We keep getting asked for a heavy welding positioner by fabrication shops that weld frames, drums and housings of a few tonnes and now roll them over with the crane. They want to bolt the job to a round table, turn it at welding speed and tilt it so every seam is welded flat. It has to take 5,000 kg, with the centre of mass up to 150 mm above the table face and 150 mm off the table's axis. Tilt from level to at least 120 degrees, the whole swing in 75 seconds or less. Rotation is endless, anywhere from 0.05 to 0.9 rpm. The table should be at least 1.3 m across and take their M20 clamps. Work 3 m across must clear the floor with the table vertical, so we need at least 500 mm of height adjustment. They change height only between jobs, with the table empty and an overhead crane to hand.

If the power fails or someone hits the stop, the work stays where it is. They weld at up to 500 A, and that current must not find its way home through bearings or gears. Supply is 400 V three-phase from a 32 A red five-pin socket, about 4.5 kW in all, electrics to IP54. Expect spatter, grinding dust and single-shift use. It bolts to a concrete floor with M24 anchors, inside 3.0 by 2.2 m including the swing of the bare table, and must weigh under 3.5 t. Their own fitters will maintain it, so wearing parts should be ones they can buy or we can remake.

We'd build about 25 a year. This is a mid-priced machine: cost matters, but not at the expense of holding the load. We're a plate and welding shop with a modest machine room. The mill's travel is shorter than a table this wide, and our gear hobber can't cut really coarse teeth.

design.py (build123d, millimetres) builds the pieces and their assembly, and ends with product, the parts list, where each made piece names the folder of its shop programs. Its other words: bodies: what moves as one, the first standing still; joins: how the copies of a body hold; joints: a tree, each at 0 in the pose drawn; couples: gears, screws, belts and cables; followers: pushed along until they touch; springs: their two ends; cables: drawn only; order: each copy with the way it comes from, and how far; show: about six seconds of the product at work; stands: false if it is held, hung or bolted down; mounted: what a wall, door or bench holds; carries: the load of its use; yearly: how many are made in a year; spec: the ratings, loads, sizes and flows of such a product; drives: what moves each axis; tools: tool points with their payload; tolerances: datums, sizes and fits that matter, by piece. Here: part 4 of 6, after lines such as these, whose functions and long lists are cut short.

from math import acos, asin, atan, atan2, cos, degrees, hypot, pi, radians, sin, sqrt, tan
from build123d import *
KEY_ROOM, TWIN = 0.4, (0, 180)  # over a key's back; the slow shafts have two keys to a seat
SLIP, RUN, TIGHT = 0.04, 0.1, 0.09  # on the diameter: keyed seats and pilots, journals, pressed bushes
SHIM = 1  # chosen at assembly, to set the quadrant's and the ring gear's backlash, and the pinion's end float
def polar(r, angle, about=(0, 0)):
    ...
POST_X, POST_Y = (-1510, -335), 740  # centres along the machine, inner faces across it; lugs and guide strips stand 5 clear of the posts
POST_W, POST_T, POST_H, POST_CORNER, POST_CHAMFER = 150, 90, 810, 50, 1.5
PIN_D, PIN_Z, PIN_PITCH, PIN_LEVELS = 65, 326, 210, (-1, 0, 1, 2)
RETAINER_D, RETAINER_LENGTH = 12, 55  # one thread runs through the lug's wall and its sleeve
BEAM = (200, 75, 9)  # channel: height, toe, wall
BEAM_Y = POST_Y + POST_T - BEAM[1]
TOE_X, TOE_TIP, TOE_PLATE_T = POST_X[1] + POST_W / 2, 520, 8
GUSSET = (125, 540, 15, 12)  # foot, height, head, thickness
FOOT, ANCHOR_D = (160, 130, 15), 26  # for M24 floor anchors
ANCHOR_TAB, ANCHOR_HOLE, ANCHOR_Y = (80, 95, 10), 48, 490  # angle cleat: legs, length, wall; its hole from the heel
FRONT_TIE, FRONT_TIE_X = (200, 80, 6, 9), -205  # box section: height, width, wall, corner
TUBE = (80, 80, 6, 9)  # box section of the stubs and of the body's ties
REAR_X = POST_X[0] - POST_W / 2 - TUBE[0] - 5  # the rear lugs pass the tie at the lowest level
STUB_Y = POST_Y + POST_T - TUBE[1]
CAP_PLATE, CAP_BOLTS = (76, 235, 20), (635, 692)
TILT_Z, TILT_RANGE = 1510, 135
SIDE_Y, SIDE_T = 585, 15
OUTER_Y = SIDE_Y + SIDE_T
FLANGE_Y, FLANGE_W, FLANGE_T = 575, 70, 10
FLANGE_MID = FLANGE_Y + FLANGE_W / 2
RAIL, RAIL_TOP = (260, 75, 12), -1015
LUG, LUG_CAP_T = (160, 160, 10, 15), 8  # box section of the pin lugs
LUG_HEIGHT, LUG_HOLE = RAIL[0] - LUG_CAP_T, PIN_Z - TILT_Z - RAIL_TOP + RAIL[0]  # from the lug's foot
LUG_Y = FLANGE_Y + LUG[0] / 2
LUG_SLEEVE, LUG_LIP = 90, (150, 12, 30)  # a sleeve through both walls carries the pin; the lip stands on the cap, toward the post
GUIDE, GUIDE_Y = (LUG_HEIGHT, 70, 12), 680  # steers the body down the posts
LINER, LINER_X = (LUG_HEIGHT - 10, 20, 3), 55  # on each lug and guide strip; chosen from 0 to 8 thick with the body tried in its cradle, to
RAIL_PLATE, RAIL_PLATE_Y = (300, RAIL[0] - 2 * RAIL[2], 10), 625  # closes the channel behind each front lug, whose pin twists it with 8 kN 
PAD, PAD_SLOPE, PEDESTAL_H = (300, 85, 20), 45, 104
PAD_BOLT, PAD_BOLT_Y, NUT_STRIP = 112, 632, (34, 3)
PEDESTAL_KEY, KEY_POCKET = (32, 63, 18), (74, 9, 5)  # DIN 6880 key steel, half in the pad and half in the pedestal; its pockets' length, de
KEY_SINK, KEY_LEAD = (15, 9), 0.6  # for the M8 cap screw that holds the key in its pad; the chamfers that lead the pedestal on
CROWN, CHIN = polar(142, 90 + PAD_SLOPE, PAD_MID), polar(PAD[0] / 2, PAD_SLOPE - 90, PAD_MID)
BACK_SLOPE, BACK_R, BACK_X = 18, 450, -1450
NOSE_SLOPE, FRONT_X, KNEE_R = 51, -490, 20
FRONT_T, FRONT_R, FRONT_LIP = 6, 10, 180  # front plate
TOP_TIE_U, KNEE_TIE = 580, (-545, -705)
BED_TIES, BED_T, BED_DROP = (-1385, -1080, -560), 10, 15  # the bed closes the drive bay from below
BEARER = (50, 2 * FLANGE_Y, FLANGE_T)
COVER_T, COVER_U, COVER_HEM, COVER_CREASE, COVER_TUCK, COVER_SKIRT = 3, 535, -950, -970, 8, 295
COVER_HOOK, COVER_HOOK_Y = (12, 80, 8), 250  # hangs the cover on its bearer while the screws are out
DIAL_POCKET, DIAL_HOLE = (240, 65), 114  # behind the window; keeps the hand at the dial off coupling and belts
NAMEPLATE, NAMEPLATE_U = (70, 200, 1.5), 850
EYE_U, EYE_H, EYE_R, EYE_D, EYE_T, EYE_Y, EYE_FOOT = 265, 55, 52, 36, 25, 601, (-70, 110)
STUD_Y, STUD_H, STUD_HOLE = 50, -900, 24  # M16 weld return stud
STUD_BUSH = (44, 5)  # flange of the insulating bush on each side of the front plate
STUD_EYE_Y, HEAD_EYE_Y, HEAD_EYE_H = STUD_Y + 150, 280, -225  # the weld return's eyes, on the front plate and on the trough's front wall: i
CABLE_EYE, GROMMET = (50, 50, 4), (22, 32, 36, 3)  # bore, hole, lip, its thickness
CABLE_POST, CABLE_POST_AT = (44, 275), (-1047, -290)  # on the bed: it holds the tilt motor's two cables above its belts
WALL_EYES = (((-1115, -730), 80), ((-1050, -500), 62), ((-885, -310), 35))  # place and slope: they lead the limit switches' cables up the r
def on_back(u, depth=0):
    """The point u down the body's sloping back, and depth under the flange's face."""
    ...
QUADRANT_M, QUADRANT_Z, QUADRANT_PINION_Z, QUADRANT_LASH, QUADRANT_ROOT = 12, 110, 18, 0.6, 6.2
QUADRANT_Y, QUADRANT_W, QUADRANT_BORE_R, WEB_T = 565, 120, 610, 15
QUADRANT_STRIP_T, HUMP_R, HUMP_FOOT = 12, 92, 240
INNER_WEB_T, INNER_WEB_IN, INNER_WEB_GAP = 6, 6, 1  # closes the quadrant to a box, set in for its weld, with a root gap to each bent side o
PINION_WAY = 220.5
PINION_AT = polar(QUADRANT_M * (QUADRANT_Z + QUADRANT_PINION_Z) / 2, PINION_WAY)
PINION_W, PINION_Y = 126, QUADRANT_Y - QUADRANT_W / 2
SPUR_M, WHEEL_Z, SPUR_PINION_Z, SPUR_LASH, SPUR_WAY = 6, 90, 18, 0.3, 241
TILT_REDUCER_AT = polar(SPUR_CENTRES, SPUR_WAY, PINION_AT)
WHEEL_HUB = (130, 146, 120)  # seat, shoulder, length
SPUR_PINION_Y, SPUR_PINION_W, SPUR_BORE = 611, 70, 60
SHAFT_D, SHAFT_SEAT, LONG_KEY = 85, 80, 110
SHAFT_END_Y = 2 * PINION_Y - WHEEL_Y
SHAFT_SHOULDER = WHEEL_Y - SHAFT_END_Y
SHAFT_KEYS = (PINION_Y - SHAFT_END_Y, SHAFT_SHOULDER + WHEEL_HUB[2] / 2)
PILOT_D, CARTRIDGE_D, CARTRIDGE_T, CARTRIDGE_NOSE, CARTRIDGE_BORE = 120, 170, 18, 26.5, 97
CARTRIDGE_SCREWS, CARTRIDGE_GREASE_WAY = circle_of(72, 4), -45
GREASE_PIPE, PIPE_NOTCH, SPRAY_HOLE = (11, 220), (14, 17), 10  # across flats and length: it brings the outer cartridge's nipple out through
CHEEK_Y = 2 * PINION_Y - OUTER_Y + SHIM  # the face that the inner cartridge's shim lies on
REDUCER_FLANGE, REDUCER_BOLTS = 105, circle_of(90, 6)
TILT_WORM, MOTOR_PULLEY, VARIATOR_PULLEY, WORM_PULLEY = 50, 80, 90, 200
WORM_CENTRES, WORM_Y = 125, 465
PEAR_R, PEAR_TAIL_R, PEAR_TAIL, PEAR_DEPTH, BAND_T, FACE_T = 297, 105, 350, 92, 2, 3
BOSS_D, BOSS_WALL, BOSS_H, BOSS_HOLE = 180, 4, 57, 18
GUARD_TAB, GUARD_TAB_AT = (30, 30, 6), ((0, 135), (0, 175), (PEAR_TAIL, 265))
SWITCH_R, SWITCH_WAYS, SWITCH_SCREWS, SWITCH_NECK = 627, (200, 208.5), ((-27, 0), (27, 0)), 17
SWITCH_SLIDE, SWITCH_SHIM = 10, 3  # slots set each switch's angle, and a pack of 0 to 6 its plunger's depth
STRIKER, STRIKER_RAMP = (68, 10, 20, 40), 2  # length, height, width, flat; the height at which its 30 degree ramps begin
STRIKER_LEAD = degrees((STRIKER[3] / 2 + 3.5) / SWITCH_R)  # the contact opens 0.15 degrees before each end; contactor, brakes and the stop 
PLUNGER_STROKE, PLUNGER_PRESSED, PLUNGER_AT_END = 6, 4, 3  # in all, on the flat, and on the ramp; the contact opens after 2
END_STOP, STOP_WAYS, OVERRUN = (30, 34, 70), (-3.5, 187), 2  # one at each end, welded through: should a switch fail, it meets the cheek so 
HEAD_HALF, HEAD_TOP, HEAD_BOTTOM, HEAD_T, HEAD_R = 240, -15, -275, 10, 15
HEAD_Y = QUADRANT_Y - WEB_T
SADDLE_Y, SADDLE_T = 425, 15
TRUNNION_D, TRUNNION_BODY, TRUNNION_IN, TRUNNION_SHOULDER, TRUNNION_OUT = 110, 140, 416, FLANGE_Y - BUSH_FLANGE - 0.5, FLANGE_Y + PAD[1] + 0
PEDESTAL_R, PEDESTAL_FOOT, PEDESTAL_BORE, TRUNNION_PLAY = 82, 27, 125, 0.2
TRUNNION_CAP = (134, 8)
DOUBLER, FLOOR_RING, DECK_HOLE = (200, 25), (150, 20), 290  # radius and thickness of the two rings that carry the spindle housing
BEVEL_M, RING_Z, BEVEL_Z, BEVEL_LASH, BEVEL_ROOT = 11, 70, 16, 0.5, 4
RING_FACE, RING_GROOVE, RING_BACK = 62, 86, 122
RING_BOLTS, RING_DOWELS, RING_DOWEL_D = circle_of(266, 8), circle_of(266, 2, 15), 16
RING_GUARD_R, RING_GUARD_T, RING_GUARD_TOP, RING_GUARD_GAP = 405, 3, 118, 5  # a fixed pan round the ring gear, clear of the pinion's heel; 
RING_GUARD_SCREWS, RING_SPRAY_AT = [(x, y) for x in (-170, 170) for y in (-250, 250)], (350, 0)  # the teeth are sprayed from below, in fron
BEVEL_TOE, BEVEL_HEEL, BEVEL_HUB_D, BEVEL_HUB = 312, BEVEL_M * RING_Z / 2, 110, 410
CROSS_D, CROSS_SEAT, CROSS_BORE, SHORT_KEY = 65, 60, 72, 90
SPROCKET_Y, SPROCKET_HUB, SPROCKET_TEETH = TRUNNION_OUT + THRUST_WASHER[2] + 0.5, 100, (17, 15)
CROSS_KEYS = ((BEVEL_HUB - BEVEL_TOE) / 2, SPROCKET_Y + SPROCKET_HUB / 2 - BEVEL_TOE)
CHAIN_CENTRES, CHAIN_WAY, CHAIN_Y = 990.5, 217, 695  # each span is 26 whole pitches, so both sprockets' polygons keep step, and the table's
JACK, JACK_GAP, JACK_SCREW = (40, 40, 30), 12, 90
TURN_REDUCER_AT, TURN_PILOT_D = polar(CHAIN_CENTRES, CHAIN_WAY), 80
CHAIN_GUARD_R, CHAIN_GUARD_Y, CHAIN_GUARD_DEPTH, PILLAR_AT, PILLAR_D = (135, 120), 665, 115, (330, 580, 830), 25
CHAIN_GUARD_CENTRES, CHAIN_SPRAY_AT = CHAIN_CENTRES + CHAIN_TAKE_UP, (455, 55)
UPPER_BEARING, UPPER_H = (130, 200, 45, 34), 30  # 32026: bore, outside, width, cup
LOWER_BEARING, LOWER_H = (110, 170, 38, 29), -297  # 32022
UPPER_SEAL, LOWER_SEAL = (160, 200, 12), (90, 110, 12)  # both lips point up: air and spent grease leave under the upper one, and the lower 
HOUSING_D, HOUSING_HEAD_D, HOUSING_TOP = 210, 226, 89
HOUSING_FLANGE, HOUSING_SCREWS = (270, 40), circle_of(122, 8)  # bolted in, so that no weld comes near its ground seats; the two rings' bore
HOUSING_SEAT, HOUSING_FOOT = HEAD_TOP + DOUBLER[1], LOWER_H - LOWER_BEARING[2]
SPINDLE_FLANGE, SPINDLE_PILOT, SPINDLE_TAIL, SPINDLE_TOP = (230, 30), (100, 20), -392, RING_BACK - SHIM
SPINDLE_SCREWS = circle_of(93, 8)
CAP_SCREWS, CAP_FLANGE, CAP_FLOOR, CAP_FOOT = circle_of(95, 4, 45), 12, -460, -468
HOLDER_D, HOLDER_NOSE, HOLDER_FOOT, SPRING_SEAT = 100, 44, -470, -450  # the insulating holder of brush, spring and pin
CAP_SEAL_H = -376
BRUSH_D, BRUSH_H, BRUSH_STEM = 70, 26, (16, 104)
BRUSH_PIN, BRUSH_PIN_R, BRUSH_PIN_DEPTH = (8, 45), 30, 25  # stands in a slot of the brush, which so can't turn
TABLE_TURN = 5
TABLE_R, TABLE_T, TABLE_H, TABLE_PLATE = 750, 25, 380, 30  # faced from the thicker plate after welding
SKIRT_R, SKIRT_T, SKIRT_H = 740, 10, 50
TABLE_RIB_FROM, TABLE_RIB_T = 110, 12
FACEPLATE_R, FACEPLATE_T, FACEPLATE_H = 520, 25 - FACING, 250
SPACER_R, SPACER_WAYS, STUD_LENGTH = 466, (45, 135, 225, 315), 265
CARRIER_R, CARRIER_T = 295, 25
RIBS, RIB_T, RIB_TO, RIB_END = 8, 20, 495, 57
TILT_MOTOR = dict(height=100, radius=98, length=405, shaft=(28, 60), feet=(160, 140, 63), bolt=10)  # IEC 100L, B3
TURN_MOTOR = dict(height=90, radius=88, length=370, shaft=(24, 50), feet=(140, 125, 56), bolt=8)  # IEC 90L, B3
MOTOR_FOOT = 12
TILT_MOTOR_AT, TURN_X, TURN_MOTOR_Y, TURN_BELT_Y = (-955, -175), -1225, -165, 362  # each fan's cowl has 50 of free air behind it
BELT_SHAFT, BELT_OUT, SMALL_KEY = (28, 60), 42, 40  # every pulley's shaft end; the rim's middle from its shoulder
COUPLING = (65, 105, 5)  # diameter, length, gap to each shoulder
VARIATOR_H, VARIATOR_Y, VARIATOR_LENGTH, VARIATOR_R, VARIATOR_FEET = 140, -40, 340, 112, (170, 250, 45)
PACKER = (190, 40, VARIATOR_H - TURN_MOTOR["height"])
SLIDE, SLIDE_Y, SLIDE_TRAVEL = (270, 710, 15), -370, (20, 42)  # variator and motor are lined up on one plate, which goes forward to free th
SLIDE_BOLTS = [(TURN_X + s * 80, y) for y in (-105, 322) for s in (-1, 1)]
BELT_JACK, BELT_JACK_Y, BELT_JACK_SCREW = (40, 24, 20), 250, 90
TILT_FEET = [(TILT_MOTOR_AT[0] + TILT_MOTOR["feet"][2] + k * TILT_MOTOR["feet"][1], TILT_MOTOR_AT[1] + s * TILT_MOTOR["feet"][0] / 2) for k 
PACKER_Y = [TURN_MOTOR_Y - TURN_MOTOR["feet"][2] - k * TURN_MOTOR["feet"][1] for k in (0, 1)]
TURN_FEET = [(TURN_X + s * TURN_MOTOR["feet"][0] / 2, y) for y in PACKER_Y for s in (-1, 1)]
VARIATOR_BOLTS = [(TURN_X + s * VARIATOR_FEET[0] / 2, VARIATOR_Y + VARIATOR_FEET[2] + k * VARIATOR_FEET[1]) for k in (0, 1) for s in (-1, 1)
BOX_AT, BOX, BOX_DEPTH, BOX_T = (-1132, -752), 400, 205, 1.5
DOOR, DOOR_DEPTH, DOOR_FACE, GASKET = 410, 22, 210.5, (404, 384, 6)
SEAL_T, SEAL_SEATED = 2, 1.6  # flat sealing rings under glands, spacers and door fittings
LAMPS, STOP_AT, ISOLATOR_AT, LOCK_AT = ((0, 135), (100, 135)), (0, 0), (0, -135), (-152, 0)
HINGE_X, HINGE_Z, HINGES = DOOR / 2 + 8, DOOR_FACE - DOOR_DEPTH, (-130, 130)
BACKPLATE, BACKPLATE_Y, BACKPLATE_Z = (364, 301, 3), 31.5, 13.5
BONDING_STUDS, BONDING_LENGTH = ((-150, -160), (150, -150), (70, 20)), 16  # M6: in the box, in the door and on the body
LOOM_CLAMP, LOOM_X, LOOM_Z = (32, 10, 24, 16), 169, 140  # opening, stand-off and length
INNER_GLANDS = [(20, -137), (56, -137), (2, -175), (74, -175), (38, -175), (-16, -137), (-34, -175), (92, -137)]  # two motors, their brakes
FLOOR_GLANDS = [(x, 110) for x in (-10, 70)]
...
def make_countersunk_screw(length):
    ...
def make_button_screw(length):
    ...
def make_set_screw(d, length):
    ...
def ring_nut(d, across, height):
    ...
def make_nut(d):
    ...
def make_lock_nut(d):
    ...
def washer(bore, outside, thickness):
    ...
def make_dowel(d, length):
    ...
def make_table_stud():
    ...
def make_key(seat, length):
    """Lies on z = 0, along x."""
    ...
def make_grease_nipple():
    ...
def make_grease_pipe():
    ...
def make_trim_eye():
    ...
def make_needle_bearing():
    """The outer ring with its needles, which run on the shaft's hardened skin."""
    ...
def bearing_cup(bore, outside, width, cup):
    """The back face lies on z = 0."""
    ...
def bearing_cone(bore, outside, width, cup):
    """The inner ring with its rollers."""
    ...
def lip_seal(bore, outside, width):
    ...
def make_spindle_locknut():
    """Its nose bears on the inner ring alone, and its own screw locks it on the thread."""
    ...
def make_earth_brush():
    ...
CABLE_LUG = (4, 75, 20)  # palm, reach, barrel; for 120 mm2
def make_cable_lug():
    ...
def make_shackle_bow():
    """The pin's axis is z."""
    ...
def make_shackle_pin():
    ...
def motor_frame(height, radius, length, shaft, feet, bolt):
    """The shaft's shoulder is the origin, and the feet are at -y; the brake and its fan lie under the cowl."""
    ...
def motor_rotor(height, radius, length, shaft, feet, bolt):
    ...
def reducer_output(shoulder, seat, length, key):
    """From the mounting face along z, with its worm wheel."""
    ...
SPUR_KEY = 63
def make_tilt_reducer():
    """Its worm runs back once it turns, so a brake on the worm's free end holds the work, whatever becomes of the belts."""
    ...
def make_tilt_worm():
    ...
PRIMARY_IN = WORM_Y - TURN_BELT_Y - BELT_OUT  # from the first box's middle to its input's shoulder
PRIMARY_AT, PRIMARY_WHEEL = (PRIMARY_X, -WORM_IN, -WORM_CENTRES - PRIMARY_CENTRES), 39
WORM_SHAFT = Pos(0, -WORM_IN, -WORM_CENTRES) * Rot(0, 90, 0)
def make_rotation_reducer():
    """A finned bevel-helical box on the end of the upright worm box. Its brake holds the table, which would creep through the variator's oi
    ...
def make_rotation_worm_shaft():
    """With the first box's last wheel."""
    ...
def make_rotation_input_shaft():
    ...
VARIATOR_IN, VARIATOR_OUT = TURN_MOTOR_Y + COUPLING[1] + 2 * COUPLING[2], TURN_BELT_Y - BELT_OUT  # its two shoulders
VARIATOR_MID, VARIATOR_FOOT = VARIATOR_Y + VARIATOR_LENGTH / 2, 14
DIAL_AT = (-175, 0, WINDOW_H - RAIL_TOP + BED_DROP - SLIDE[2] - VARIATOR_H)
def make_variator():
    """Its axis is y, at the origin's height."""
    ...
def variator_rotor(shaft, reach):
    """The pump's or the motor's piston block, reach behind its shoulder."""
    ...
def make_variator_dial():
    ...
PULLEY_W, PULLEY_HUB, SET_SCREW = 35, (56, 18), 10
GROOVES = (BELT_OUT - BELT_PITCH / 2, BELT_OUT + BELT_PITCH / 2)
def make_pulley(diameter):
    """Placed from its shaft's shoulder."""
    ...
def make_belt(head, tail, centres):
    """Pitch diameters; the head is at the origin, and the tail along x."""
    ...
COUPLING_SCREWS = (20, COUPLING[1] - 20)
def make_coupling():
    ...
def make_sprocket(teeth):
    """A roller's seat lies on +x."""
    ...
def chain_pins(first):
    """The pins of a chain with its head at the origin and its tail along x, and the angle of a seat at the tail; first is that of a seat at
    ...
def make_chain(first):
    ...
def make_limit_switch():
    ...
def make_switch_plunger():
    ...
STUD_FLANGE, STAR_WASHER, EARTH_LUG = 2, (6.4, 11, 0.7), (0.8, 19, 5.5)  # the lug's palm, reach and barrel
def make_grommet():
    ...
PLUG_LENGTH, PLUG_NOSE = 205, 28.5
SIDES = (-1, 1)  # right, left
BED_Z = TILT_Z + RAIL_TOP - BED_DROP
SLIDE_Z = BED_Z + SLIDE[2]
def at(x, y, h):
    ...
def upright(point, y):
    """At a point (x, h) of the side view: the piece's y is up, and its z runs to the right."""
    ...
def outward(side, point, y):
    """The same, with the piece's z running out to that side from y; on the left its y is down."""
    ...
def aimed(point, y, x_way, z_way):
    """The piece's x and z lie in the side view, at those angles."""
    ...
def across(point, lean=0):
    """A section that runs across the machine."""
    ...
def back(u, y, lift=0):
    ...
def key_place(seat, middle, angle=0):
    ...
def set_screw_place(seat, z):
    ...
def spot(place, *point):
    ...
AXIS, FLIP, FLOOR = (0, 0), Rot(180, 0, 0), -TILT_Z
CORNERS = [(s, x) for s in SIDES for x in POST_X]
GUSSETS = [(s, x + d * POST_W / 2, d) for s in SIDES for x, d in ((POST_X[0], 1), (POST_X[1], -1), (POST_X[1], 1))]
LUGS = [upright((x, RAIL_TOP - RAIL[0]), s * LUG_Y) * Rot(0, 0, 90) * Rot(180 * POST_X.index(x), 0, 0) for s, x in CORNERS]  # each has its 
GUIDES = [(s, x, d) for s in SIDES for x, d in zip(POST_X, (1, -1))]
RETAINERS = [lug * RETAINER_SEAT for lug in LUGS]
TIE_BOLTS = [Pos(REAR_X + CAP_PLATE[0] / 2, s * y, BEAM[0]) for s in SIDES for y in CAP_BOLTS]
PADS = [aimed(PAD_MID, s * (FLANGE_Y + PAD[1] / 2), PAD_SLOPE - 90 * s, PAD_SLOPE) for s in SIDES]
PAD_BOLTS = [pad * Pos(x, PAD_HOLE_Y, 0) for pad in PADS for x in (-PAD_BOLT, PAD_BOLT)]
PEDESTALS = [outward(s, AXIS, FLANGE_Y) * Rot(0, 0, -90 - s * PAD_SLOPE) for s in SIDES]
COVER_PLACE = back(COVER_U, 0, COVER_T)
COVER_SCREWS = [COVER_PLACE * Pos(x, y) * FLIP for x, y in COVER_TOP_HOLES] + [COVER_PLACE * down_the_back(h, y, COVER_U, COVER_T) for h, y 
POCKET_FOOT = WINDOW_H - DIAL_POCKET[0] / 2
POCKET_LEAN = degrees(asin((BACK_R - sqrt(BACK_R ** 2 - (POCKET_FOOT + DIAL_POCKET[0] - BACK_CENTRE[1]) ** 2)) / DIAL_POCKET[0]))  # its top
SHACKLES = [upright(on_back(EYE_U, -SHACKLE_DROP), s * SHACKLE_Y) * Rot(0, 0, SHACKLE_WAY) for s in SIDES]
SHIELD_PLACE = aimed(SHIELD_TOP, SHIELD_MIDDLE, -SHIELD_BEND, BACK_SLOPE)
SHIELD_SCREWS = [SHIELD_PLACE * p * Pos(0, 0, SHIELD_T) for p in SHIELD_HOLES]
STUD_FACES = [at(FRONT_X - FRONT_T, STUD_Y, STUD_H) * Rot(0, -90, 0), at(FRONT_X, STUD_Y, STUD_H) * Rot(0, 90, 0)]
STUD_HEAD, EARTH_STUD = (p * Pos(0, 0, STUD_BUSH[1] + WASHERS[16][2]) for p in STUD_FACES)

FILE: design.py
CABLE_EYES = [at(FRONT_X + CABLE_EYE[0] / 2, STUD_EYE_Y, STUD_H) * Rot(0, 0, 90), back(TOP_TIE_U, -280, -FLANGE_T - TUBE[1] - CABLE_EYE[1] / 2), at(HEAD_HALF + CABLE_EYE[0] / 2, HEAD_EYE_Y, HEAD_EYE_H) * Rot(0, 0, 90),
              *[aimed(point, CABLE_EYE[1] / 2 - SIDE_Y, slope, slope + 90) for point, slope in WALL_EYES]]
POST_EYE = Pos(*CABLE_POST_AT, BED_Z + POST_EYE_H) * Rot(0, 0, 90)

PINION_TURN = meshing(0, QUADRANT_Z, QUADRANT_PINION_Z, PINION_WAY)
SPUR_TURN = meshing(PINION_TURN, WHEEL_Z, SPUR_PINION_Z, SPUR_WAY)
SHAFT_PLACE = upright(PINION_AT, -SHAFT_END_Y) * Rot(0, 0, PINION_TURN)
WHEEL_PLACE = SHAFT_PLACE * Pos(0, 0, SHAFT_SHOULDER)
CARTRIDGES = [upright(PINION_AT, -OUTER_Y), upright(PINION_AT, SHIM - CHEEK_Y) * FLIP]
PIPE_PLACE = CARTRIDGES[0] * CARTRIDGE_GREASE
LARGE_ENDS = [WHEEL_PLACE * Pos(0, 0, WHEEL_HUB[2]), SHAFT_PLACE * FLIP]
TILT_OUTPUT = upright(TILT_REDUCER_AT, -SIDE_Y) * Rot(0, 0, SPUR_TURN)
SPUR_PINION_PLACE = TILT_OUTPUT * Pos(0, 0, SPUR_PINION_Y - SIDE_Y)
GEAR_GUARD = upright(PINION_AT, -OUTER_Y) * Rot(0, 0, SPUR_WAY)
SWITCH_PLACES, PLUNGERS_IN = [upright(p, SWITCH_SHIM - CHEEK_Y) * Rot(0, 0, a + 90) for p, a in zip(SWITCHES, SWITCH_WAYS)], (PLUNGER_AT_END, 0)
SWITCH_SEATS = [p * Pos(x, y, -SWITCH_FLANGE[2]) * FLIP for p in SWITCH_PLACES for x, y in SWITCH_SCREWS]
STRIKER_WAYS = (SWITCH_WAYS[0] - STRIKER_LEAD, SWITCH_WAYS[1] + TILT_RANGE + STRIKER_LEAD)

RING_AHEAD = (TABLE_TURN - 90) % (360 / RING_Z)  # of a gap, past the pinion
BEVEL_TURN = 180 / BEVEL_Z - RING_AHEAD * RING_Z / BEVEL_Z
CROSS_PLACE = outward(1, AXIS, 0) * Rot(0, 0, BEVEL_TURN)
CHAIN_PLACE = outward(1, AXIS, CHAIN_Y) * Rot(0, 0, -CHAIN_WAY)
TURN_OUTPUT = outward(1, TURN_REDUCER_AT, SIDE_Y) * Rot(0, 0, chain_pins(BEVEL_TURN + CHAIN_WAY)[1] - CHAIN_WAY)
SPROCKETS = [CROSS_PLACE * Pos(0, 0, SPROCKET_Y), TURN_OUTPUT * Pos(0, 0, SPROCKET_Y - SIDE_Y)]
SMALL_ENDS = [SPUR_PINION_PLACE * Pos(0, 0, SPUR_PINION_W), *[p * Pos(0, 0, SPROCKET_HUB) for p in SPROCKETS]]
CHAIN_GUARD = upright(AXIS, CHAIN_GUARD_Y + CHAIN_GUARD_DEPTH) * Rot(0, 0, CHAIN_WAY)

JACK_PLACE = aimed(polar(-REDUCER_FLANGE, CHAIN_WAY, TURN_REDUCER_AT), SIDE_Y - JACK[1] / 2, CHAIN_WAY - 90, CHAIN_WAY - 180)  # the screw's tip
REDUCER_SEATS = [outward(s, p, OUTER_Y) for s, centre in zip(SIDES, (TILT_REDUCER_AT, TURN_REDUCER_AT)) for p in around(centre, REDUCER_BOLTS)]
TABLE_PLACE = at(0, 0, 0) * Rot(0, 0, TABLE_TURN)
BRUSH_NUT_H = SPINDLE_TAIL - BRUSH_H - BRUSH_STEM[1] + 26  # the lug's upper face
BRUSH_LUG = at(0, 0, BRUSH_NUT_H) * Rot(0, 0, 45) * FLIP


def shaft_at(point, direction):
    """A shaft's shoulder; its key is on top."""
    return Location(Plane(point, x_dir=(0, 0, 1), z_dir=direction))


def belt_place(head, tail):
    a, b = head * Pos(0, 0, BELT_OUT), tail * Pos(0, 0, BELT_OUT)
    return Location(Plane(a.position, x_dir=b.position - a.position, z_dir=a.z_axis.direction)), (b.position - a.position).length


TILT_MOTOR_PLACE = shaft_at((*TILT_MOTOR_AT, BED_Z + TILT_MOTOR["height"]), (-1, 0, 0))
TILT_WORM_PLACE = shaft_at((TILT_MOTOR_AT[0], -WORM_Y, TILT_Z + TILT_REDUCER_AT[1] - WORM_CENTRES), (-1, 0, 0))
TURN_MOTOR_PLACE = shaft_at((TURN_X, TURN_MOTOR_Y, SLIDE_Z + VARIATOR_H), (0, 1, 0))
VARIATOR_PLACE = Pos(TURN_X, 0, SLIDE_Z + VARIATOR_H)
SLIDE_SEATS = [Pos(x, y, SLIDE_Z + VARIATOR_FOOT) for x, y in VARIATOR_BOLTS] + [Pos(x, y, SLIDE_Z) for x, y in SLIDE_BOLTS]
PACKER_SEATS = [Pos(x, y, SLIDE_Z + PACKER[2] + MOTOR_FOOT) for x, y in TURN_FEET]
BELT_JACK_PLACE, BELT_JACK_GAP = Pos(TURN_X + SLIDE[0] / 2, BELT_JACK_Y, BED_Z + BELT_JACK[1] / 2) * Rot(0, 90, 0) * Rot(0, 0, 90), SLIDE_TRAVEL[0] + 2  # the screw's tip
PUMP_PLACE = shaft_at(spot(VARIATOR_PLACE, 0, VARIATOR_IN, 0), (0, -1, 0))
VARIATOR_SHAFT = shaft_at(spot(VARIATOR_PLACE, 0, VARIATOR_OUT, 0), (0, 1, 0))
TILT_REDUCER_PLACE, TURN_REDUCER_PLACE = (at(x, s * SIDE_Y, h) for s, (x, h) in zip(SIDES, (TILT_REDUCER_AT, TURN_REDUCER_AT)))
TURN_INPUT_PLACE = shaft_at((TURN_REDUCER_PLACE * Pos(PRIMARY_AT) * Pos(0, -PRIMARY_IN, 0)).position, (0, -1, 0))
PULLEY_SHAFTS = [TILT_MOTOR_PLACE, TILT_WORM_PLACE, VARIATOR_SHAFT, TURN_INPUT_PLACE]
COUPLING_PLACE = TURN_MOTOR_PLACE * Pos(0, 0, COUPLING[2])
TILT_BELT, TURN_BELT = belt_place(TILT_WORM_PLACE, TILT_MOTOR_PLACE), belt_place(TURN_INPUT_PLACE, VARIATOR_SHAFT)

BOX_PLACE = upright(BOX_AT, -OUTER_Y)
PANEL = BOX_PLACE * Pos(0, 0, BACKPLATE_Z + BACKPLATE[2])
DOOR_PLACE = BOX_PLACE * Pos(0, 0, DOOR_FACE)
FITTINGS = DOOR_PLACE * Pos(0, 0, SEAL_SEATED)
LOCK_PLACE = FITTINGS * Pos(LOCK_AT)
BONDING_PLACES = [BOX_PLACE * Pos(*BONDING_STUDS[0], BOX_T), DOOR_PLACE * Pos(*BONDING_STUDS[1], -BOX_T) * FLIP, BOX_PLACE * Pos(*BONDING_STUDS[2], -SIDE_T) * FLIP]
EARTH_LUGS = [p * Pos(0, 0, STUD_FLANGE + STAR_WASHER[2]) * Rot(0, 0, a) for p, a in zip(BONDING_PLACES, (0, -90, 90))]
LOOM_CLAMPS = [BOX_PLACE * Pos(BOX / 2 - BOX_T, 90, LOOM_Z) * Rot(0, -90, 0), DOOR_PLACE * Pos(LOOM_X, -60, -BOX_T) * Rot(0, 180, 0)]
HINGE_PLACES = [BOX_PLACE * Pos(HINGE_X, y, HINGE_Z) * Rot(-90, 0, 0) for y in HINGES]
FLOOR_GLAND_PLACES = [BOX_PLACE * Pos(x, -BOX / 2, z) * Rot(90, 0, 0) for x, z in FLOOR_GLANDS]
GLAND_SEATS = [BOX_PLACE * Pos(x, y, BOX_T) for x, y in INNER_GLANDS] + FLOOR_GLAND_PLACES
GLANDS = [p * Pos(0, 0, SEAL_SEATED) for p in GLAND_SEATS]
SWITCHGEAR = {  # rail, place along it, and width, height, depth, poles
    "Terminal block": ("long", -126, (48, 62, 55, 8)), "Circuit breaker": ("long", -74, (54, 84, 76, 3)), "Main contactor": ("long", -23, (45, 80, 98, 4)), "Power supply": ("long", 28, (52.5, 90, 54.5, 4)),
    "Tilt overload": ("long", 79, (45, 88, 84, 4)), "Rotation overload": ("long", 126, (45, 88, 84, 4)), "Phase relay": ("long", 159, (17.5, 90, 70, 2)),
    "Tilt contactors": ("short", -46, (90, 78, 98, 10)), "Rotation contactors": ("short", 46, (90, 78, 98, 10))}
GEAR_PLACES = {name: PANEL * Pos(RAILS[rail][0] + x, RAILS[rail][1]) for name, (rail, x, _) in SWITCHGEAR.items()}
BOARD_PLACE = PANEL * Pos(*BOARD_AT, BOARD_PILLAR)
BOX_TOP = BOX_AT[1] + BOX / 2
PENDANT_PLACE = aimed((BOX_AT[0] - BOX / 2 + BOX_T + PAN_GAP, BOX_TOP), -PENDANT_Y, PENDANT_SLOPE, PENDANT_SLOPE + 90) * Rot(PENDANT_ROLL, 0, 0) * Pos(-PENDANT_REST, 0, PENDANT[1] / 2 * tan(radians(PENDANT_ROLL)))
SLEEVE_PLACE = PENDANT_PLACE * Pos(PENDANT[0], 0, PENDANT[2] / 2) * Rot(0, 90, 0)
PLUG_PLACE = aimed((PLUG_AT[0], BOX_TOP + PLUG_NOSE * sin(radians(PLUG_LEAN))), -PLUG_AT[1], PLUG_LEAN, 90 + PLUG_LEAN)


def each(piece, places):
    return [place * piece for place in places]


if __name__ == "__main__":
    bolt_m20, nut_m20, washer_m20 = make_hex_bolt(20, 50), make_nut(20), washer(*WASHERS[20])
    assembly = Compound(children=[
        *each(make_post(), [upright((x, FLOOR), s * (POST_Y + POST_T / 2) + POST_T / 2) for s, x in CORNERS]),  # Post
        *each(make_side_beam(), [outward(s, (POST_X[0] + POST_W / 2, FLOOR + BEAM[0] / 2), BEAM_Y) for s in SIDES]),  # Side beam
        outward(-1, (TOE_X, FLOOR + BEAM[0] / 2), BEAM_Y) * make_right_toe(),  # Right toe-1
        outward(1, (TOE_X, FLOOR + BEAM[0] / 2), BEAM_Y) * make_left_toe(),  # Left toe-1
        *each(make_toe_plate(), [Pos(TOE_X + TOE_LENGTH, s * (BEAM_Y + BEAM[1] / 2), BEAM[0] / 2) * Rot(0, 45, 0) for s in SIDES]),  # Toe plate
        *each(make_gusset(), [upright((x, FLOOR + BEAM[0]), s * (BEAM_Y + GUSSET[3])) * Rot(0, 90 - 90 * d, 0) * Pos(0, 0, -GUSSET[3] / 2) for s, x, d in GUSSETS]),  # Gusset
        *each(make_foot_plate(), [Pos(x, s * (POST_Y + POST_T + FOOT[1] / 2), 0) * Rot(0, 0, 90 - 90 * s) for s, x in CORNERS]),  # Foot plate
        across((FRONT_TIE_X, FLOOR + FRONT_TIE[0] / 2)) * make_front_tie(),  # Front tie-1
        *each(make_tie_stub(), [Pos(POST_X[0] - (POST_W + TUBE[0]) / 2, s * (STUB_Y + TUBE[1] / 2), 0) * Rot(0, -90, 0) for s in SIDES]),  # Tie stub
        *each(make_stub_plate(), [across((POST_X[0] - POST_W / 2 - TUBE[0], FLOOR + BEAM[0] / 2), 180) * Pos(s * (STUB_Y + TUBE[1] / 2), 0) for s in SIDES]),  # Stub plate
        *each(make_cap_plate(), [Pos(REAR_X + CAP_PLATE[0] / 2, s * CAP_PLATE_Y, BEAM[0]) * Rot(0, 0, 90 - 90 * s) for s in SIDES]),  # Cap plate
        across((REAR_X, FLOOR + BEAM[0] / 2)) * make_rear_tie(),  # Rear tie-1
        *each(make_anchor_tab(), [Pos(REAR_X, s * ANCHOR_Y, 0) * Rot(0, 0, 90) for s in SIDES]),  # Anchor tab
        *each(make_hex_bolt(20, 55), [p * Pos(0, 0, CAP_PLATE[2]) for p in TIE_BOLTS]),  # Tie bolt
        *each(nut_m20, [p * FLIP * Pos(0, 0, BEAM[2]) for p in TIE_BOLTS]),  # Tie nut
        *each(make_height_pin(), [outward(s, (x, FLOOR + PIN_Z), POST_Y + POST_T) for s, x in CORNERS]),  # Height pin
        *each(make_hex_bolt(RETAINER_D, RETAINER_LENGTH), RETAINERS),  # Retaining screw

        upright(AXIS, -SIDE_Y) * make_right_side_plate(),  # Right side plate-1
        upright(AXIS, OUTER_Y) * make_left_side_plate(),  # Left side plate-1
        JACK_PLACE * Pos(0, 0, JACK_GAP) * make_jack_block(),  # Jack block-1
        *each(make_back_flange(), [back(0, s * FLANGE_MID) for s in SIDES]),  # Back flange
        aimed(CHIN, -FLANGE_MID, 180 + NOSE_SLOPE, 90 + NOSE_SLOPE) * make_nose_flange(),  # Nose flange-1
        aimed((FRONT_X, RAIL_TOP), -FLANGE_MID, 90, 180) * make_front_flange(),  # Front flange-1
        aimed((FRONT_X - FLANGE_T, RAIL_TOP), FLANGE_MID, 90, 0) * make_knee_flange(),  # Knee flange-1
        aimed((FRONT_X - FRONT_T, RAIL_TOP - RAIL[0]), 0, 90, 0) * make_front_plate(),  # Front plate-1
        *each(make_pad(), PADS),  # Pad
        *each(make_rail(), [outward(s, (POST_X[0] + LUG[0] / 2, RAIL_TOP - RAIL[0] / 2), FLANGE_Y) for s in SIDES]),  # Rail
        *each(make_rail_plate(), [outward(s, (POST_X[1] - LUG[0] / 2, RAIL_TOP - RAIL[0] / 2), RAIL_PLATE_Y) for s in SIDES]),  # Rail plate
        at(FRONT_X - FRONT_T, 0, RAIL_TOP - RAIL[0]) * make_sill(),  # Sill-1
        *each(make_pin_lug(), LUGS),  # Pin lug
        *each(make_lug_sleeve(), [lug * Pos(LUG_HOLE, 0) for lug in LUGS]),  # Lug sleeve
        *each(make_lug_cap(), [at(x, s * LUG_Y, RAIL_TOP - LUG_CAP_T) for s, x in CORNERS]),  # Lug cap
        *each(make_lug_lip(), [at(x, s * (FLANGE_Y + LUG[0] - LUG_LIP[1] / 2), RAIL_TOP) for s, x in CORNERS]),  # Lug lip
        *each(make_guide_strip(), [aimed((x + d * (LUG[0] + GUIDE[2]) / 2, RAIL_TOP - RAIL[0]), s * (GUIDE_Y + GUIDE[1] / 2), 90, 0) for s, x, d in GUIDES]),  # Guide strip
        *each(make_guide_liner(), [outward(s, (x + d * LINER_X, RAIL_TOP - RAIL[0]), FLANGE_Y + LUG[0]) * Rot(0, 0, -90 * s) for s, x, d in GUIDES]
              + [aimed((x + d * LUG[0] / 2, RAIL_TOP - RAIL[0]), s * (GUIDE_Y + GUIDE[1] - LINER[1] / 2), 90, 90 + 90 * d) for s, x, d in GUIDES]),  # Guide liner
        *each(make_cable_eye(), [p * radial(-CABLE_EYE[2] / 2, 0) for p in CABLE_EYES]),  # Cable eye
        Pos(*CABLE_POST_AT, BED_Z) * Rot(90, 0, 0) * Pos(0, 0, -CABLE_EYE[2] / 2) * make_cable_post(),  # Cable post-1
        *each(make_grommet(), [p * radial(0, 0) for p in (*CABLE_EYES, POST_EYE)]),  # Grommet
        *each(make_bed_tie(), [across((x, RAIL_TOP - BED_DROP - BED_T - TUBE[1] / 2)) for x in BED_TIES]),  # Bed tie
        *each(make_upper_tie(), [across(KNEE_TIE, 90), across(on_back(TOP_TIE_U, FLANGE_T + TUBE[1] / 2), BACK_SLOPE)]),  # Upper tie
        back(TOP_TIE_U, 0) * make_cover_bearer(),  # Cover bearer-1
        Pos(0, 0, BED_Z - BED_T) * make_bed(),  # Bed-1
        Pos(TURN_X, 0, BED_Z) * make_slide_plate(),  # Slide plate-1
        *each(make_motor_packer(), [Pos(TURN_X, y, SLIDE_Z) for y in PACKER_Y]),  # Motor packer
        BELT_JACK_PLACE * Pos(0, 0, BELT_JACK_GAP) * make_belt_jack_block(),  # Belt jack block-1
        SHIELD_PLACE * make_spatter_shield(),  # Spatter shield-1
        *each(make_button_screw(12), SHIELD_SCREWS),  # Shield screw
        upright(AXIS, -CHEEK_Y) * make_cheek(),  # Cheek-1
        *each(make_lifting_eye(), [back(EYE_U, s * (EYE_Y + EYE_T / 2) - EYE_T / 2) * Rot(-90, 0, 0) for s in SIDES]),  # Lifting eye
        *each(make_shackle_bow(), SHACKLES),  # Shackle bow
        *each(make_shackle_pin(), SHACKLES),  # Shackle pin
        COVER_PLACE * make_rear_cover(),  # Rear cover-1
        *each(make_cover_hook(), [back(TOP_TIE_U - BEARER[0] / 2 - 0.5, s * COVER_HOOK_Y) for s in SIDES]),  # Cover hook
        aimed((BACK_X, POCKET_FOOT), 0, 90 - POCKET_LEAN, 180 - POCKET_LEAN) * Pos(DIAL_POCKET[0] / 2, 0, -DIAL_POCKET[1]) * make_dial_pocket(),  # Dial pocket-1
        back(NAMEPLATE_U, 0, COVER_T) * FLIP * make_nameplate(),  # Nameplate-1
        *each(make_button_screw(12), COVER_SCREWS),  # Cover screw
        *each(make_stud_bush(), STUD_FACES),  # Stud bush
        *each(washer(*WASHERS[16]), [p * Pos(0, 0, STUD_BUSH[1]) for p in STUD_FACES]),  # Earth washer
        STUD_HEAD * make_hex_bolt(16, 70),  # Earth stud-1
        *each(make_nut(16), [EARTH_STUD, EARTH_STUD * Pos(0, 0, HEX[16][2] + CABLE_LUG[0])]),  # Earth nut
        *each(make_cable_lug(), [EARTH_STUD * Pos(0, 0, HEX[16][2]) * Rot(0, 0, 90), BRUSH_LUG]),  # Cable lug

        TILT_REDUCER_PLACE * make_tilt_reducer(),  # Tilt reducer-1
        TILT_WORM_PLACE * make_tilt_worm(),  # Tilt worm-1
        TILT_OUTPUT * reducer_output(SPUR_PINION_Y - SIDE_Y, SPUR_BORE, SPUR_PINION_W, SPUR_KEY),  # Tilt output shaft-1
        TURN_REDUCER_PLACE * make_rotation_reducer(),  # Rotation reducer-1
        TURN_INPUT_PLACE * make_rotation_input_shaft(),  # Rotation input shaft-1
        TURN_REDUCER_PLACE * WORM_SHAFT * make_rotation_worm_shaft(),  # Rotation worm shaft-1
        TURN_OUTPUT * reducer_output(SPROCKET_Y - SIDE_Y, CROSS_SEAT, SPROCKET_HUB, SHORT_KEY),  # Rotation output shaft-1
        *each(washer(*WASHERS[12]), REDUCER_SEATS),  # Reducer washer
        *each(make_hex_bolt(12, 40), [p * Pos(0, 0, WASHERS[12][2]) for p in REDUCER_SEATS]),  # Reducer bolt
        JACK_PLACE * Pos(0, 0, JACK_SCREW) * make_hex_bolt(16, JACK_SCREW),  # Jack screw-1
        JACK_PLACE * Pos(0, 0, JACK_GAP + JACK[2]) * ring_nut(16, HEX[16][0], THIN_NUT[16]),  # Jack nut-1
        BELT_JACK_PLACE * Pos(0, 0, BELT_JACK_SCREW) * make_hex_bolt(10, BELT_JACK_SCREW),  # Belt jack screw-1
        BELT_JACK_PLACE * Pos(0, 0, BELT_JACK_GAP + BELT_JACK[2]) * ring_nut(10, HEX[10][0], THIN_NUT[10]),  # Belt jack nut-1
        TILT_MOTOR_PLACE * Rot(0, 0, -90) * motor_frame(**TILT_MOTOR),  # Tilt motor-1
        TILT_MOTOR_PLACE * motor_rotor(**TILT_MOTOR),  # Tilt motor rotor-1
        TURN_MOTOR_PLACE * Rot(0, 0, -90) * motor_frame(**TURN_MOTOR),  # Rotation motor-1
        TURN_MOTOR_PLACE * motor_rotor(**TURN_MOTOR),  # Rotation motor rotor-1
        VARIATOR_PLACE * make_variator(),  # Variator-1
        PUMP_PLACE * variator_rotor(TURN_MOTOR["shaft"], VARIATOR_MID - VARIATOR_IN),  # Variator pump-1
        VARIATOR_SHAFT * variator_rotor(BELT_SHAFT, VARIATOR_OUT - VARIATOR_MID),  # Variator output-1
        VARIATOR_PLACE * Pos(DIAL_AT) * Rot(0, -90, 0) * make_variator_dial(),  # Variator dial-1
        COUPLING_PLACE * make_coupling(),  # Coupling-1
        TILT_MOTOR_PLACE * make_pulley(MOTOR_PULLEY),  # Motor pulley-1
        VARIATOR_SHAFT * make_pulley(VARIATOR_PULLEY),  # Variator pulley-1
        *each(make_pulley(WORM_PULLEY), [TILT_WORM_PLACE, TURN_INPUT_PLACE]),  # Worm pulley
        *each(make_key(BELT_SHAFT[0], SMALL_KEY), [p * key_place(BELT_SHAFT[0], BELT_SHAFT[1] / 2) for p in PULLEY_SHAFTS] + [p * key_place(TURN_MOTOR["shaft"][0], TURN_MOTOR["shaft"][1] / 2) for p in (TURN_MOTOR_PLACE, PUMP_PLACE)]),  # Small key
        *each(make_set_screw(8, SET_SCREW), [p * set_screw_place(BELT_SHAFT[0], BELT_OUT - PULLEY_W / 2 - PULLEY_HUB[1] / 2) for p in PULLEY_SHAFTS] + [COUPLING_PLACE * set_screw_place(TURN_MOTOR["shaft"][0], z) for z in COUPLING_SCREWS]),  # Hub set screw
        *each(make_belt(WORM_PULLEY, MOTOR_PULLEY, TILT_BELT[1]), [TILT_BELT[0] * Pos(0, 0, z - BELT_OUT) for z in GROOVES]),  # Tilt belt
        *each(make_belt(WORM_PULLEY, VARIATOR_PULLEY, TURN_BELT[1]), [TURN_BELT[0] * Pos(0, 0, z - BELT_OUT) for z in GROOVES]),  # Rotation belt
        *each(make_hex_bolt(10, 40), [Pos(x, y, BED_Z - BED_T - WASHERS[10][2]) * FLIP for x, y in TILT_FEET]),  # Foot bolt
        *each(washer(*WASHERS[10]), [Pos(x, y, BED_Z - BED_T) * FLIP for x, y in TILT_FEET]),  # Foot washer
        *each(make_lock_nut(10), [Pos(x, y, BED_Z + MOTOR_FOOT) for x, y in TILT_FEET]),  # Foot nut
        *each(make_hex_bolt(10, 30), [p * Pos(0, 0, WASHERS[10][2]) for p in SLIDE_SEATS]),  # Slide bolt
        *each(washer(*WASHERS[10]), SLIDE_SEATS),  # Slide washer
        *each(make_hex_bolt(8, 25), [p * Pos(0, 0, WASHERS[8][2]) for p in PACKER_SEATS]),  # Packer bolt
        *each(washer(*WASHERS[8]), PACKER_SEATS),  # Packer washer

        SHAFT_PLACE * make_pinion_shaft(),  # Pinion shaft-1
        SHAFT_PLACE * Pos(0, 0, SHAFT_KEYS[0] - PINION_W / 2) * make_quadrant_pinion(),  # Quadrant pinion-1
        *each(make_key(SHAFT_D, LONG_KEY), [SHAFT_PLACE * key_place(seat, z, a) for seat, z in zip((SHAFT_D, SHAFT_SEAT), SHAFT_KEYS) for a in TWIN]),  # Long key
        *each(make_cartridge(), CARTRIDGES),  # Cartridge
        CARTRIDGES[1] * FLIP * make_cartridge_shim(),  # Cartridge shim-1
        *each(make_shaft_bush(), [p * Pos(0, 0, -CARTRIDGE_NOSE) for p in CARTRIDGES]),  # Shaft bush
        *each(make_cap_screw(10, 20), [p * Pos(x, y, CARTRIDGE_T - CARTRIDGE_SINK[1]) for p in CARTRIDGES for x, y in CARTRIDGE_SCREWS]),  # Cartridge screw
        WHEEL_PLACE * make_spur_wheel(),  # Spur wheel-1
        WHEEL_PLACE * make_wheel_hub(),  # Wheel hub-1
        SPUR_PINION_PLACE * make_spur_pinion(),  # Spur pinion-1
        *each(make_key(SPUR_BORE, SPUR_KEY), [SPUR_PINION_PLACE * key_place(SPUR_BORE, SPUR_PINION_W / 2, a) for a in TWIN]),  # Spur key
        *each(make_large_end_plate(), LARGE_ENDS),  # Large end plate
        *each(make_small_end_plate(), SMALL_ENDS),  # Small end plate
        *each(make_countersunk_screw(30), [p * Pos(0, 0, LARGE_END[1]) for p in LARGE_ENDS] + [p * Pos(0, 0, SMALL_END[1]) for p in SMALL_ENDS] + [outward(-1, AXIS, TRUNNION_OUT + TRUNNION_CAP[1])]),  # Thread-locked end screw
        GEAR_GUARD * band_place(PEAR_R, PEAR_TAIL_R, PEAR_TAIL, PEAR_DEPTH) * make_gear_guard_band(),  # Gear guard band-1
        GEAR_GUARD * Pos(0, 0, PEAR_DEPTH) * make_gear_guard_face(),  # Gear guard face-1
        GEAR_GUARD * Pos(0, 0, PEAR_DEPTH + FACE_T) * make_boss_ring(),  # Boss ring-1
        GEAR_GUARD * Pos(0, 0, PEAR_DEPTH + FACE_T + BOSS_H) * make_boss_lid(),  # Boss lid-1
        *each(make_guard_tab(), [upright(p, -OUTER_Y) * Rot(0, 0, a) for p, a in GUARD_TABS]),  # Guard tab

        *each(make_button_screw(16), [upright(p, -OUTER_Y - GUARD_TAB[2]) for p, _ in GUARD_TABS] + [CHAIN_GUARD * Pos(r, 0, -FACE_T) * FLIP for r in PILLAR_AT]),  # Guard screw
        *each(make_limit_switch(), SWITCH_PLACES),  # Limit switch
        *each(make_switch_plunger(), [p * Pos(0, 0, -pressed) for p, pressed in zip(SWITCH_PLACES, PLUNGERS_IN)]),  # Switch plunger
        *each(make_switch_shim(), SWITCH_PLACES),  # Switch shim
        *each(washer(*WASHERS[5]), SWITCH_SEATS),  # Switch washer
        *each(make_cap_screw(5, 20), [p * Pos(0, 0, WASHERS[5][2]) for p in SWITCH_SEATS]),  # Switch screw

        *each(make_pedestal_shim(), [p * Pos(0, 0, PAD[2]) for p in PADS]),  # Pedestal shim
        *each(make_pedestal(), PEDESTALS),  # Pedestal
        *each(make_trunnion_bush(), PEDESTALS),  # Trunnion bush
        *each(make_hex_bolt(20, 80), [p * Pos(0, 0, PAD[2] + SHIM + PEDESTAL_FOOT + WASHERS[20][2]) for p in PAD_BOLTS]),  # Pedestal bolt
        *each(washer_m20, [p * Pos(0, 0, PAD[2] + SHIM + PEDESTAL_FOOT) for p in PAD_BOLTS]),  # Pedestal washer
        *each(make_nut_strip(), [p * Pos(0, PAD_HOLE_Y, -NUT_STRIP[1]) for p in PADS]),  # Nut strip
        *each(nut_m20, [p * Pos(0, 0, -NUT_STRIP[1]) * FLIP * Rot(0, 0, 30) for p in PAD_BOLTS]),  # Pedestal nut
        *each(make_pedestal_key(), [p * Pos(0, 0, PAD[2] - KEY_POCKET[1]) for p in PADS]),  # Pedestal key
        *each(make_cap_screw(8, 16), [p * Pos(0, 0, PAD[2] - KEY_POCKET[1] + PEDESTAL_KEY[2] - KEY_SINK[1]) for p in PADS]),  # Key screw
        aimed((-HEAD_HALF, HEAD_TOP - HEAD_T), 0, -90, 0) * make_trough(),  # Trough-1
        at(0, 0, HEAD_TOP - HEAD_T) * make_deck(),  # Deck-1
        at(0, 0, HEAD_TOP) * make_doubler(),  # Doubler-1
        at(0, 0, HEAD_BOTTOM + HEAD_T) * make_floor_ring(),  # Floor ring-1
        *each(make_diaphragm(), [upright(AXIS, s * (FLOOR_RING[0] + WELD_GAP + HEAD_T / 2) + HEAD_T / 2) for s in SIDES]),  # Diaphragm
        *each(make_saddle(), [upright(AXIS, s * (SADDLE_Y + SADDLE_T / 2) + SADDLE_T / 2) for s in SIDES]),  # Saddle
        upright(AXIS, QUADRANT_Y) * make_end_wall(),  # End wall-1
        upright(AXIS, -HEAD_Y) * make_quadrant_web(),  # Quadrant web-1
        upright(AXIS, QUADRANT_W - QUADRANT_Y) * make_quadrant_rim(),  # Quadrant rim-1
        upright(AXIS, QUADRANT_W - QUADRANT_Y - INNER_WEB_IN) * make_inner_web(),  # Inner web-1
        *each(make_quadrant_strip(), [at(s * (STRIP_FROM + QUADRANT_BORE_R - WELD_GAP) / 2, (QUADRANT_W - WEB_T) / 2 - HEAD_Y, -QUADRANT_STRIP_T) for s in SIDES]),  # Quadrant strip
        *each(make_striker(), [aimed(polar(SWITCH_R - STRIKER[2] / 2, a), QUADRANT_W - QUADRANT_Y, a - 90, a) for a in STRIKER_WAYS]),  # Striker
        *each(make_end_stop(), [aimed(polar(SWITCH_R, a), QUADRANT_W - QUADRANT_Y + END_STOP[1] / 2, a, a + 90) for a in STOP_WAYS]),  # End stop
        outward(-1, AXIS, TRUNNION_IN) * make_right_trunnion(),  # Right trunnion-1
        outward(1, AXIS, TRUNNION_IN) * make_left_trunnion(),  # Left trunnion-1
        outward(-1, AXIS, TRUNNION_OUT) * make_trunnion_cap(),  # Trunnion cap-1
        at(0, 0, 0) * make_spindle_housing(),  # Spindle housing-1
        *each(make_cap_screw(10, 60), [at(x, y, HOUSING_LEDGE) for x, y in HOUSING_SCREWS]),  # Housing screw
        *each(make_grease_nipple(), [p * PEDESTAL_GREASE for p in PEDESTALS] + [PIPE_PLACE * Pos(0, 0, GREASE_PIPE[1]), CARTRIDGES[1] * CARTRIDGE_GREASE, outward(1, AXIS, TRUNNION_IN) * TRUNNION_GREASE, at(0, 0, 0) * HOUSING_GREASE]),  # Grease nipple
        PIPE_PLACE * make_grease_pipe(),  # Grease pipe-1

        *each(make_needle_bearing(), [outward(1, AXIS, TRUNNION_IN), upright(AXIS, TRUNNION_OUT)]),  # Needle bearing
        *each(make_thrust_washer(), [upright(AXIS, TRUNNION_IN), outward(1, AXIS, TRUNNION_OUT)]),  # Thrust washer
        CROSS_PLACE * Pos(0, 0, BEVEL_TOE) * make_cross_shaft(),  # Cross shaft-1
        CROSS_PLACE * make_bevel_pinion(),  # Bevel pinion-1
        CROSS_PLACE * BEVEL_SCREW * Pos(0, 0, 20 + (CROSS_SEAT - SLIP - BEVEL_HUB_D) / 2) * make_set_screw(10, 20),  # Pinion set screw-1
        *each(make_key(CROSS_SEAT, SHORT_KEY), [CROSS_PLACE * key_place(CROSS_SEAT, BEVEL_TOE + z, a) for z in CROSS_KEYS for a in TWIN] + [SPROCKETS[1] * key_place(CROSS_SEAT, SPROCKET_HUB / 2, a) for a in TWIN]),  # Short key
        SPROCKETS[0] * make_sprocket(SPROCKET_TEETH[0]),  # Large sprocket-1
        SPROCKETS[1] * make_sprocket(SPROCKET_TEETH[1]),  # Small sprocket-1
        CHAIN_PLACE * make_chain(BEVEL_TURN + CHAIN_WAY),  # Chain-1
        *each(make_guard_pillar(), [outward(1, p, OUTER_Y) for p in PILLARS]),  # Guard pillar
        CHAIN_GUARD * Pos(0, 0, CHAIN_GUARD_DEPTH) * make_chain_guard_back(),  # Chain guard back-1
        CHAIN_GUARD * band_place(*CHAIN_GUARD_R, CHAIN_GUARD_CENTRES, CHAIN_GUARD_DEPTH) * make_chain_guard_band(),  # Chain guard band-1
        CHAIN_GUARD * Pos(0, 0, -FACE_T) * make_chain_guard_face(),  # Chain guard face-1

        at(0, 0, UPPER_H) * bearing_cup(*UPPER_BEARING),  # Upper bearing cup-1
        at(0, 0, UPPER_H) * bearing_cone(*UPPER_BEARING),  # Upper bearing cone-1
        at(0, 0, LOWER_H) * FLIP * bearing_cup(*LOWER_BEARING),  # Lower bearing cup-1
        at(0, 0, LOWER_H) * FLIP * bearing_cone(*LOWER_BEARING),  # Lower bearing cone-1
        at(0, 0, HOUSING_TOP) * FLIP * lip_seal(*UPPER_SEAL),  # Upper seal-1
        at(0, 0, CAP_SEAL_H + LOWER_SEAL[2]) * FLIP * lip_seal(*LOWER_SEAL),  # Lower seal-1
        TABLE_PLACE * make_spindle(),  # Spindle-1
        at(0, 0, SEAL_RING_H) * make_seal_ring(),  # Seal ring-1
        TABLE_PLACE * Pos(0, 0, SPINDLE_TOP + SPINDLE_PILOT[1]) * make_trim_eye(),  # Trim eye-1
        TABLE_PLACE * Pos(0, 0, SPINDLE_TOP) * make_spindle_shim(),  # Spindle shim-1
        at(0, 0, HOUSING_FOOT) * FLIP * make_spindle_locknut(),  # Spindle locknut-1
        at(0, 0, 0) * make_earth_cap(),  # Earth cap-1
        *each(make_cap_screw(8, 25), [at(x, y, HOUSING_FOOT - CAP_FLANGE) * FLIP for x, y in CAP_SCREWS]),  # Earth cap screw
        at(0, 0, SPINDLE_TAIL) * make_earth_brush(),  # Earth brush-1
        at(0, 0, 0) * make_brush_holder(),  # Brush holder-1
        at(BRUSH_PIN_R, 0, POCKET_RIM - BRUSH_PIN_DEPTH) * make_dowel(*BRUSH_PIN),  # Brush pin-1
        at(0, 0, SPRING_SEAT) * make_brush_spring(),  # Brush spring-1
        *each(ring_nut(16, HEX[16][0], THIN_NUT[16]), [at(0, 0, BRUSH_NUT_H), at(0, 0, BRUSH_NUT_H - CABLE_LUG[0] - THIN_NUT[16])]),  # Brush nut

        TABLE_PLACE * make_ring_gear(),  # Ring gear-1
        at(0, 0, HEAD_TOP) * make_ring_guard_floor(),  # Ring guard floor-1
        at(0, -RING_GUARD_R, RING_GUARD_MID) * Rot(-90, 0, 0) * make_ring_guard_band(),  # Ring guard band-1
        at(0, 0, RING_GUARD_TOP - RING_GUARD_T) * make_ring_guard_lip(),  # Ring guard lip-1
        *each(make_button_screw(12), [at(x, y, HEAD_TOP + RING_GUARD_T) for x, y in RING_GUARD_SCREWS]),  # Ring guard screw
        TABLE_PLACE * Pos(0, 0, RING_BACK) * make_carrier(),  # Carrier-1
        *each(make_hex_bolt(16, 80), [TABLE_PLACE * Pos(x, y, RING_FACE) * FLIP for x, y in RING_BOLTS]),  # Ring bolt
        *each(make_dowel(RING_DOWEL_D, 50), [TABLE_PLACE * Pos(x, y, RING_BACK - CARRIER_T) for x, y in RING_DOWELS]),  # Ring dowel
        *each(make_cap_screw(20, 55), [TABLE_PLACE * Pos(x, y, RING_BACK + CARRIER_T) for x, y in SPINDLE_SCREWS]),  # Spindle screw
        TABLE_PLACE * Pos(0, 0, RING_BACK + CARRIER_T) * make_faceplate_hub(),  # Faceplate hub-1
        *each(make_faceplate_rib(), [TABLE_PLACE * Rot(0, 0, a) * Pos(0, RIB_T / 2, RING_BACK + CARRIER_T) * Rot(90, 0, 0) for a in RIB_WAYS]),  # Faceplate rib
        TABLE_PLACE * Pos(0, 0, FACEPLATE_H - FACEPLATE_T) * make_faceplate(),  # Faceplate-1
        *each(make_table_spacer(), [TABLE_PLACE * Rot(0, 0, a) * Pos(SPACER_R, 0, FACEPLATE_H) for a in SPACER_WAYS]),  # Table spacer
        TABLE_PLACE * Pos(0, 0, TABLE_H - TABLE_T) * make_table(),  # Table-1
        TABLE_PLACE * Pos(0, -SKIRT_R, TABLE_H - TABLE_T - SKIRT_H / 2) * Rot(-90, 0, 0) * make_table_skirt(),  # Table skirt-1
        *each(make_table_rib(), [TABLE_PLACE * Rot(0, 0, a) * Pos(0, -TABLE_RIB_T / 2, TABLE_H - TABLE_T) * Rot(-90, 0, 0) for a in TABLE_RIB_WAYS]),  # Table rib
        *each(make_table_stud(), [TABLE_PLACE * Pos(x, y, TABLE_H - 1) for x, y in STUDS]),  # Table stud
        *each(washer_m20, [TABLE_PLACE * Pos(x, y, FACEPLATE_H - FACEPLATE_T) * FLIP for x, y in STUDS]),  # Stud washer
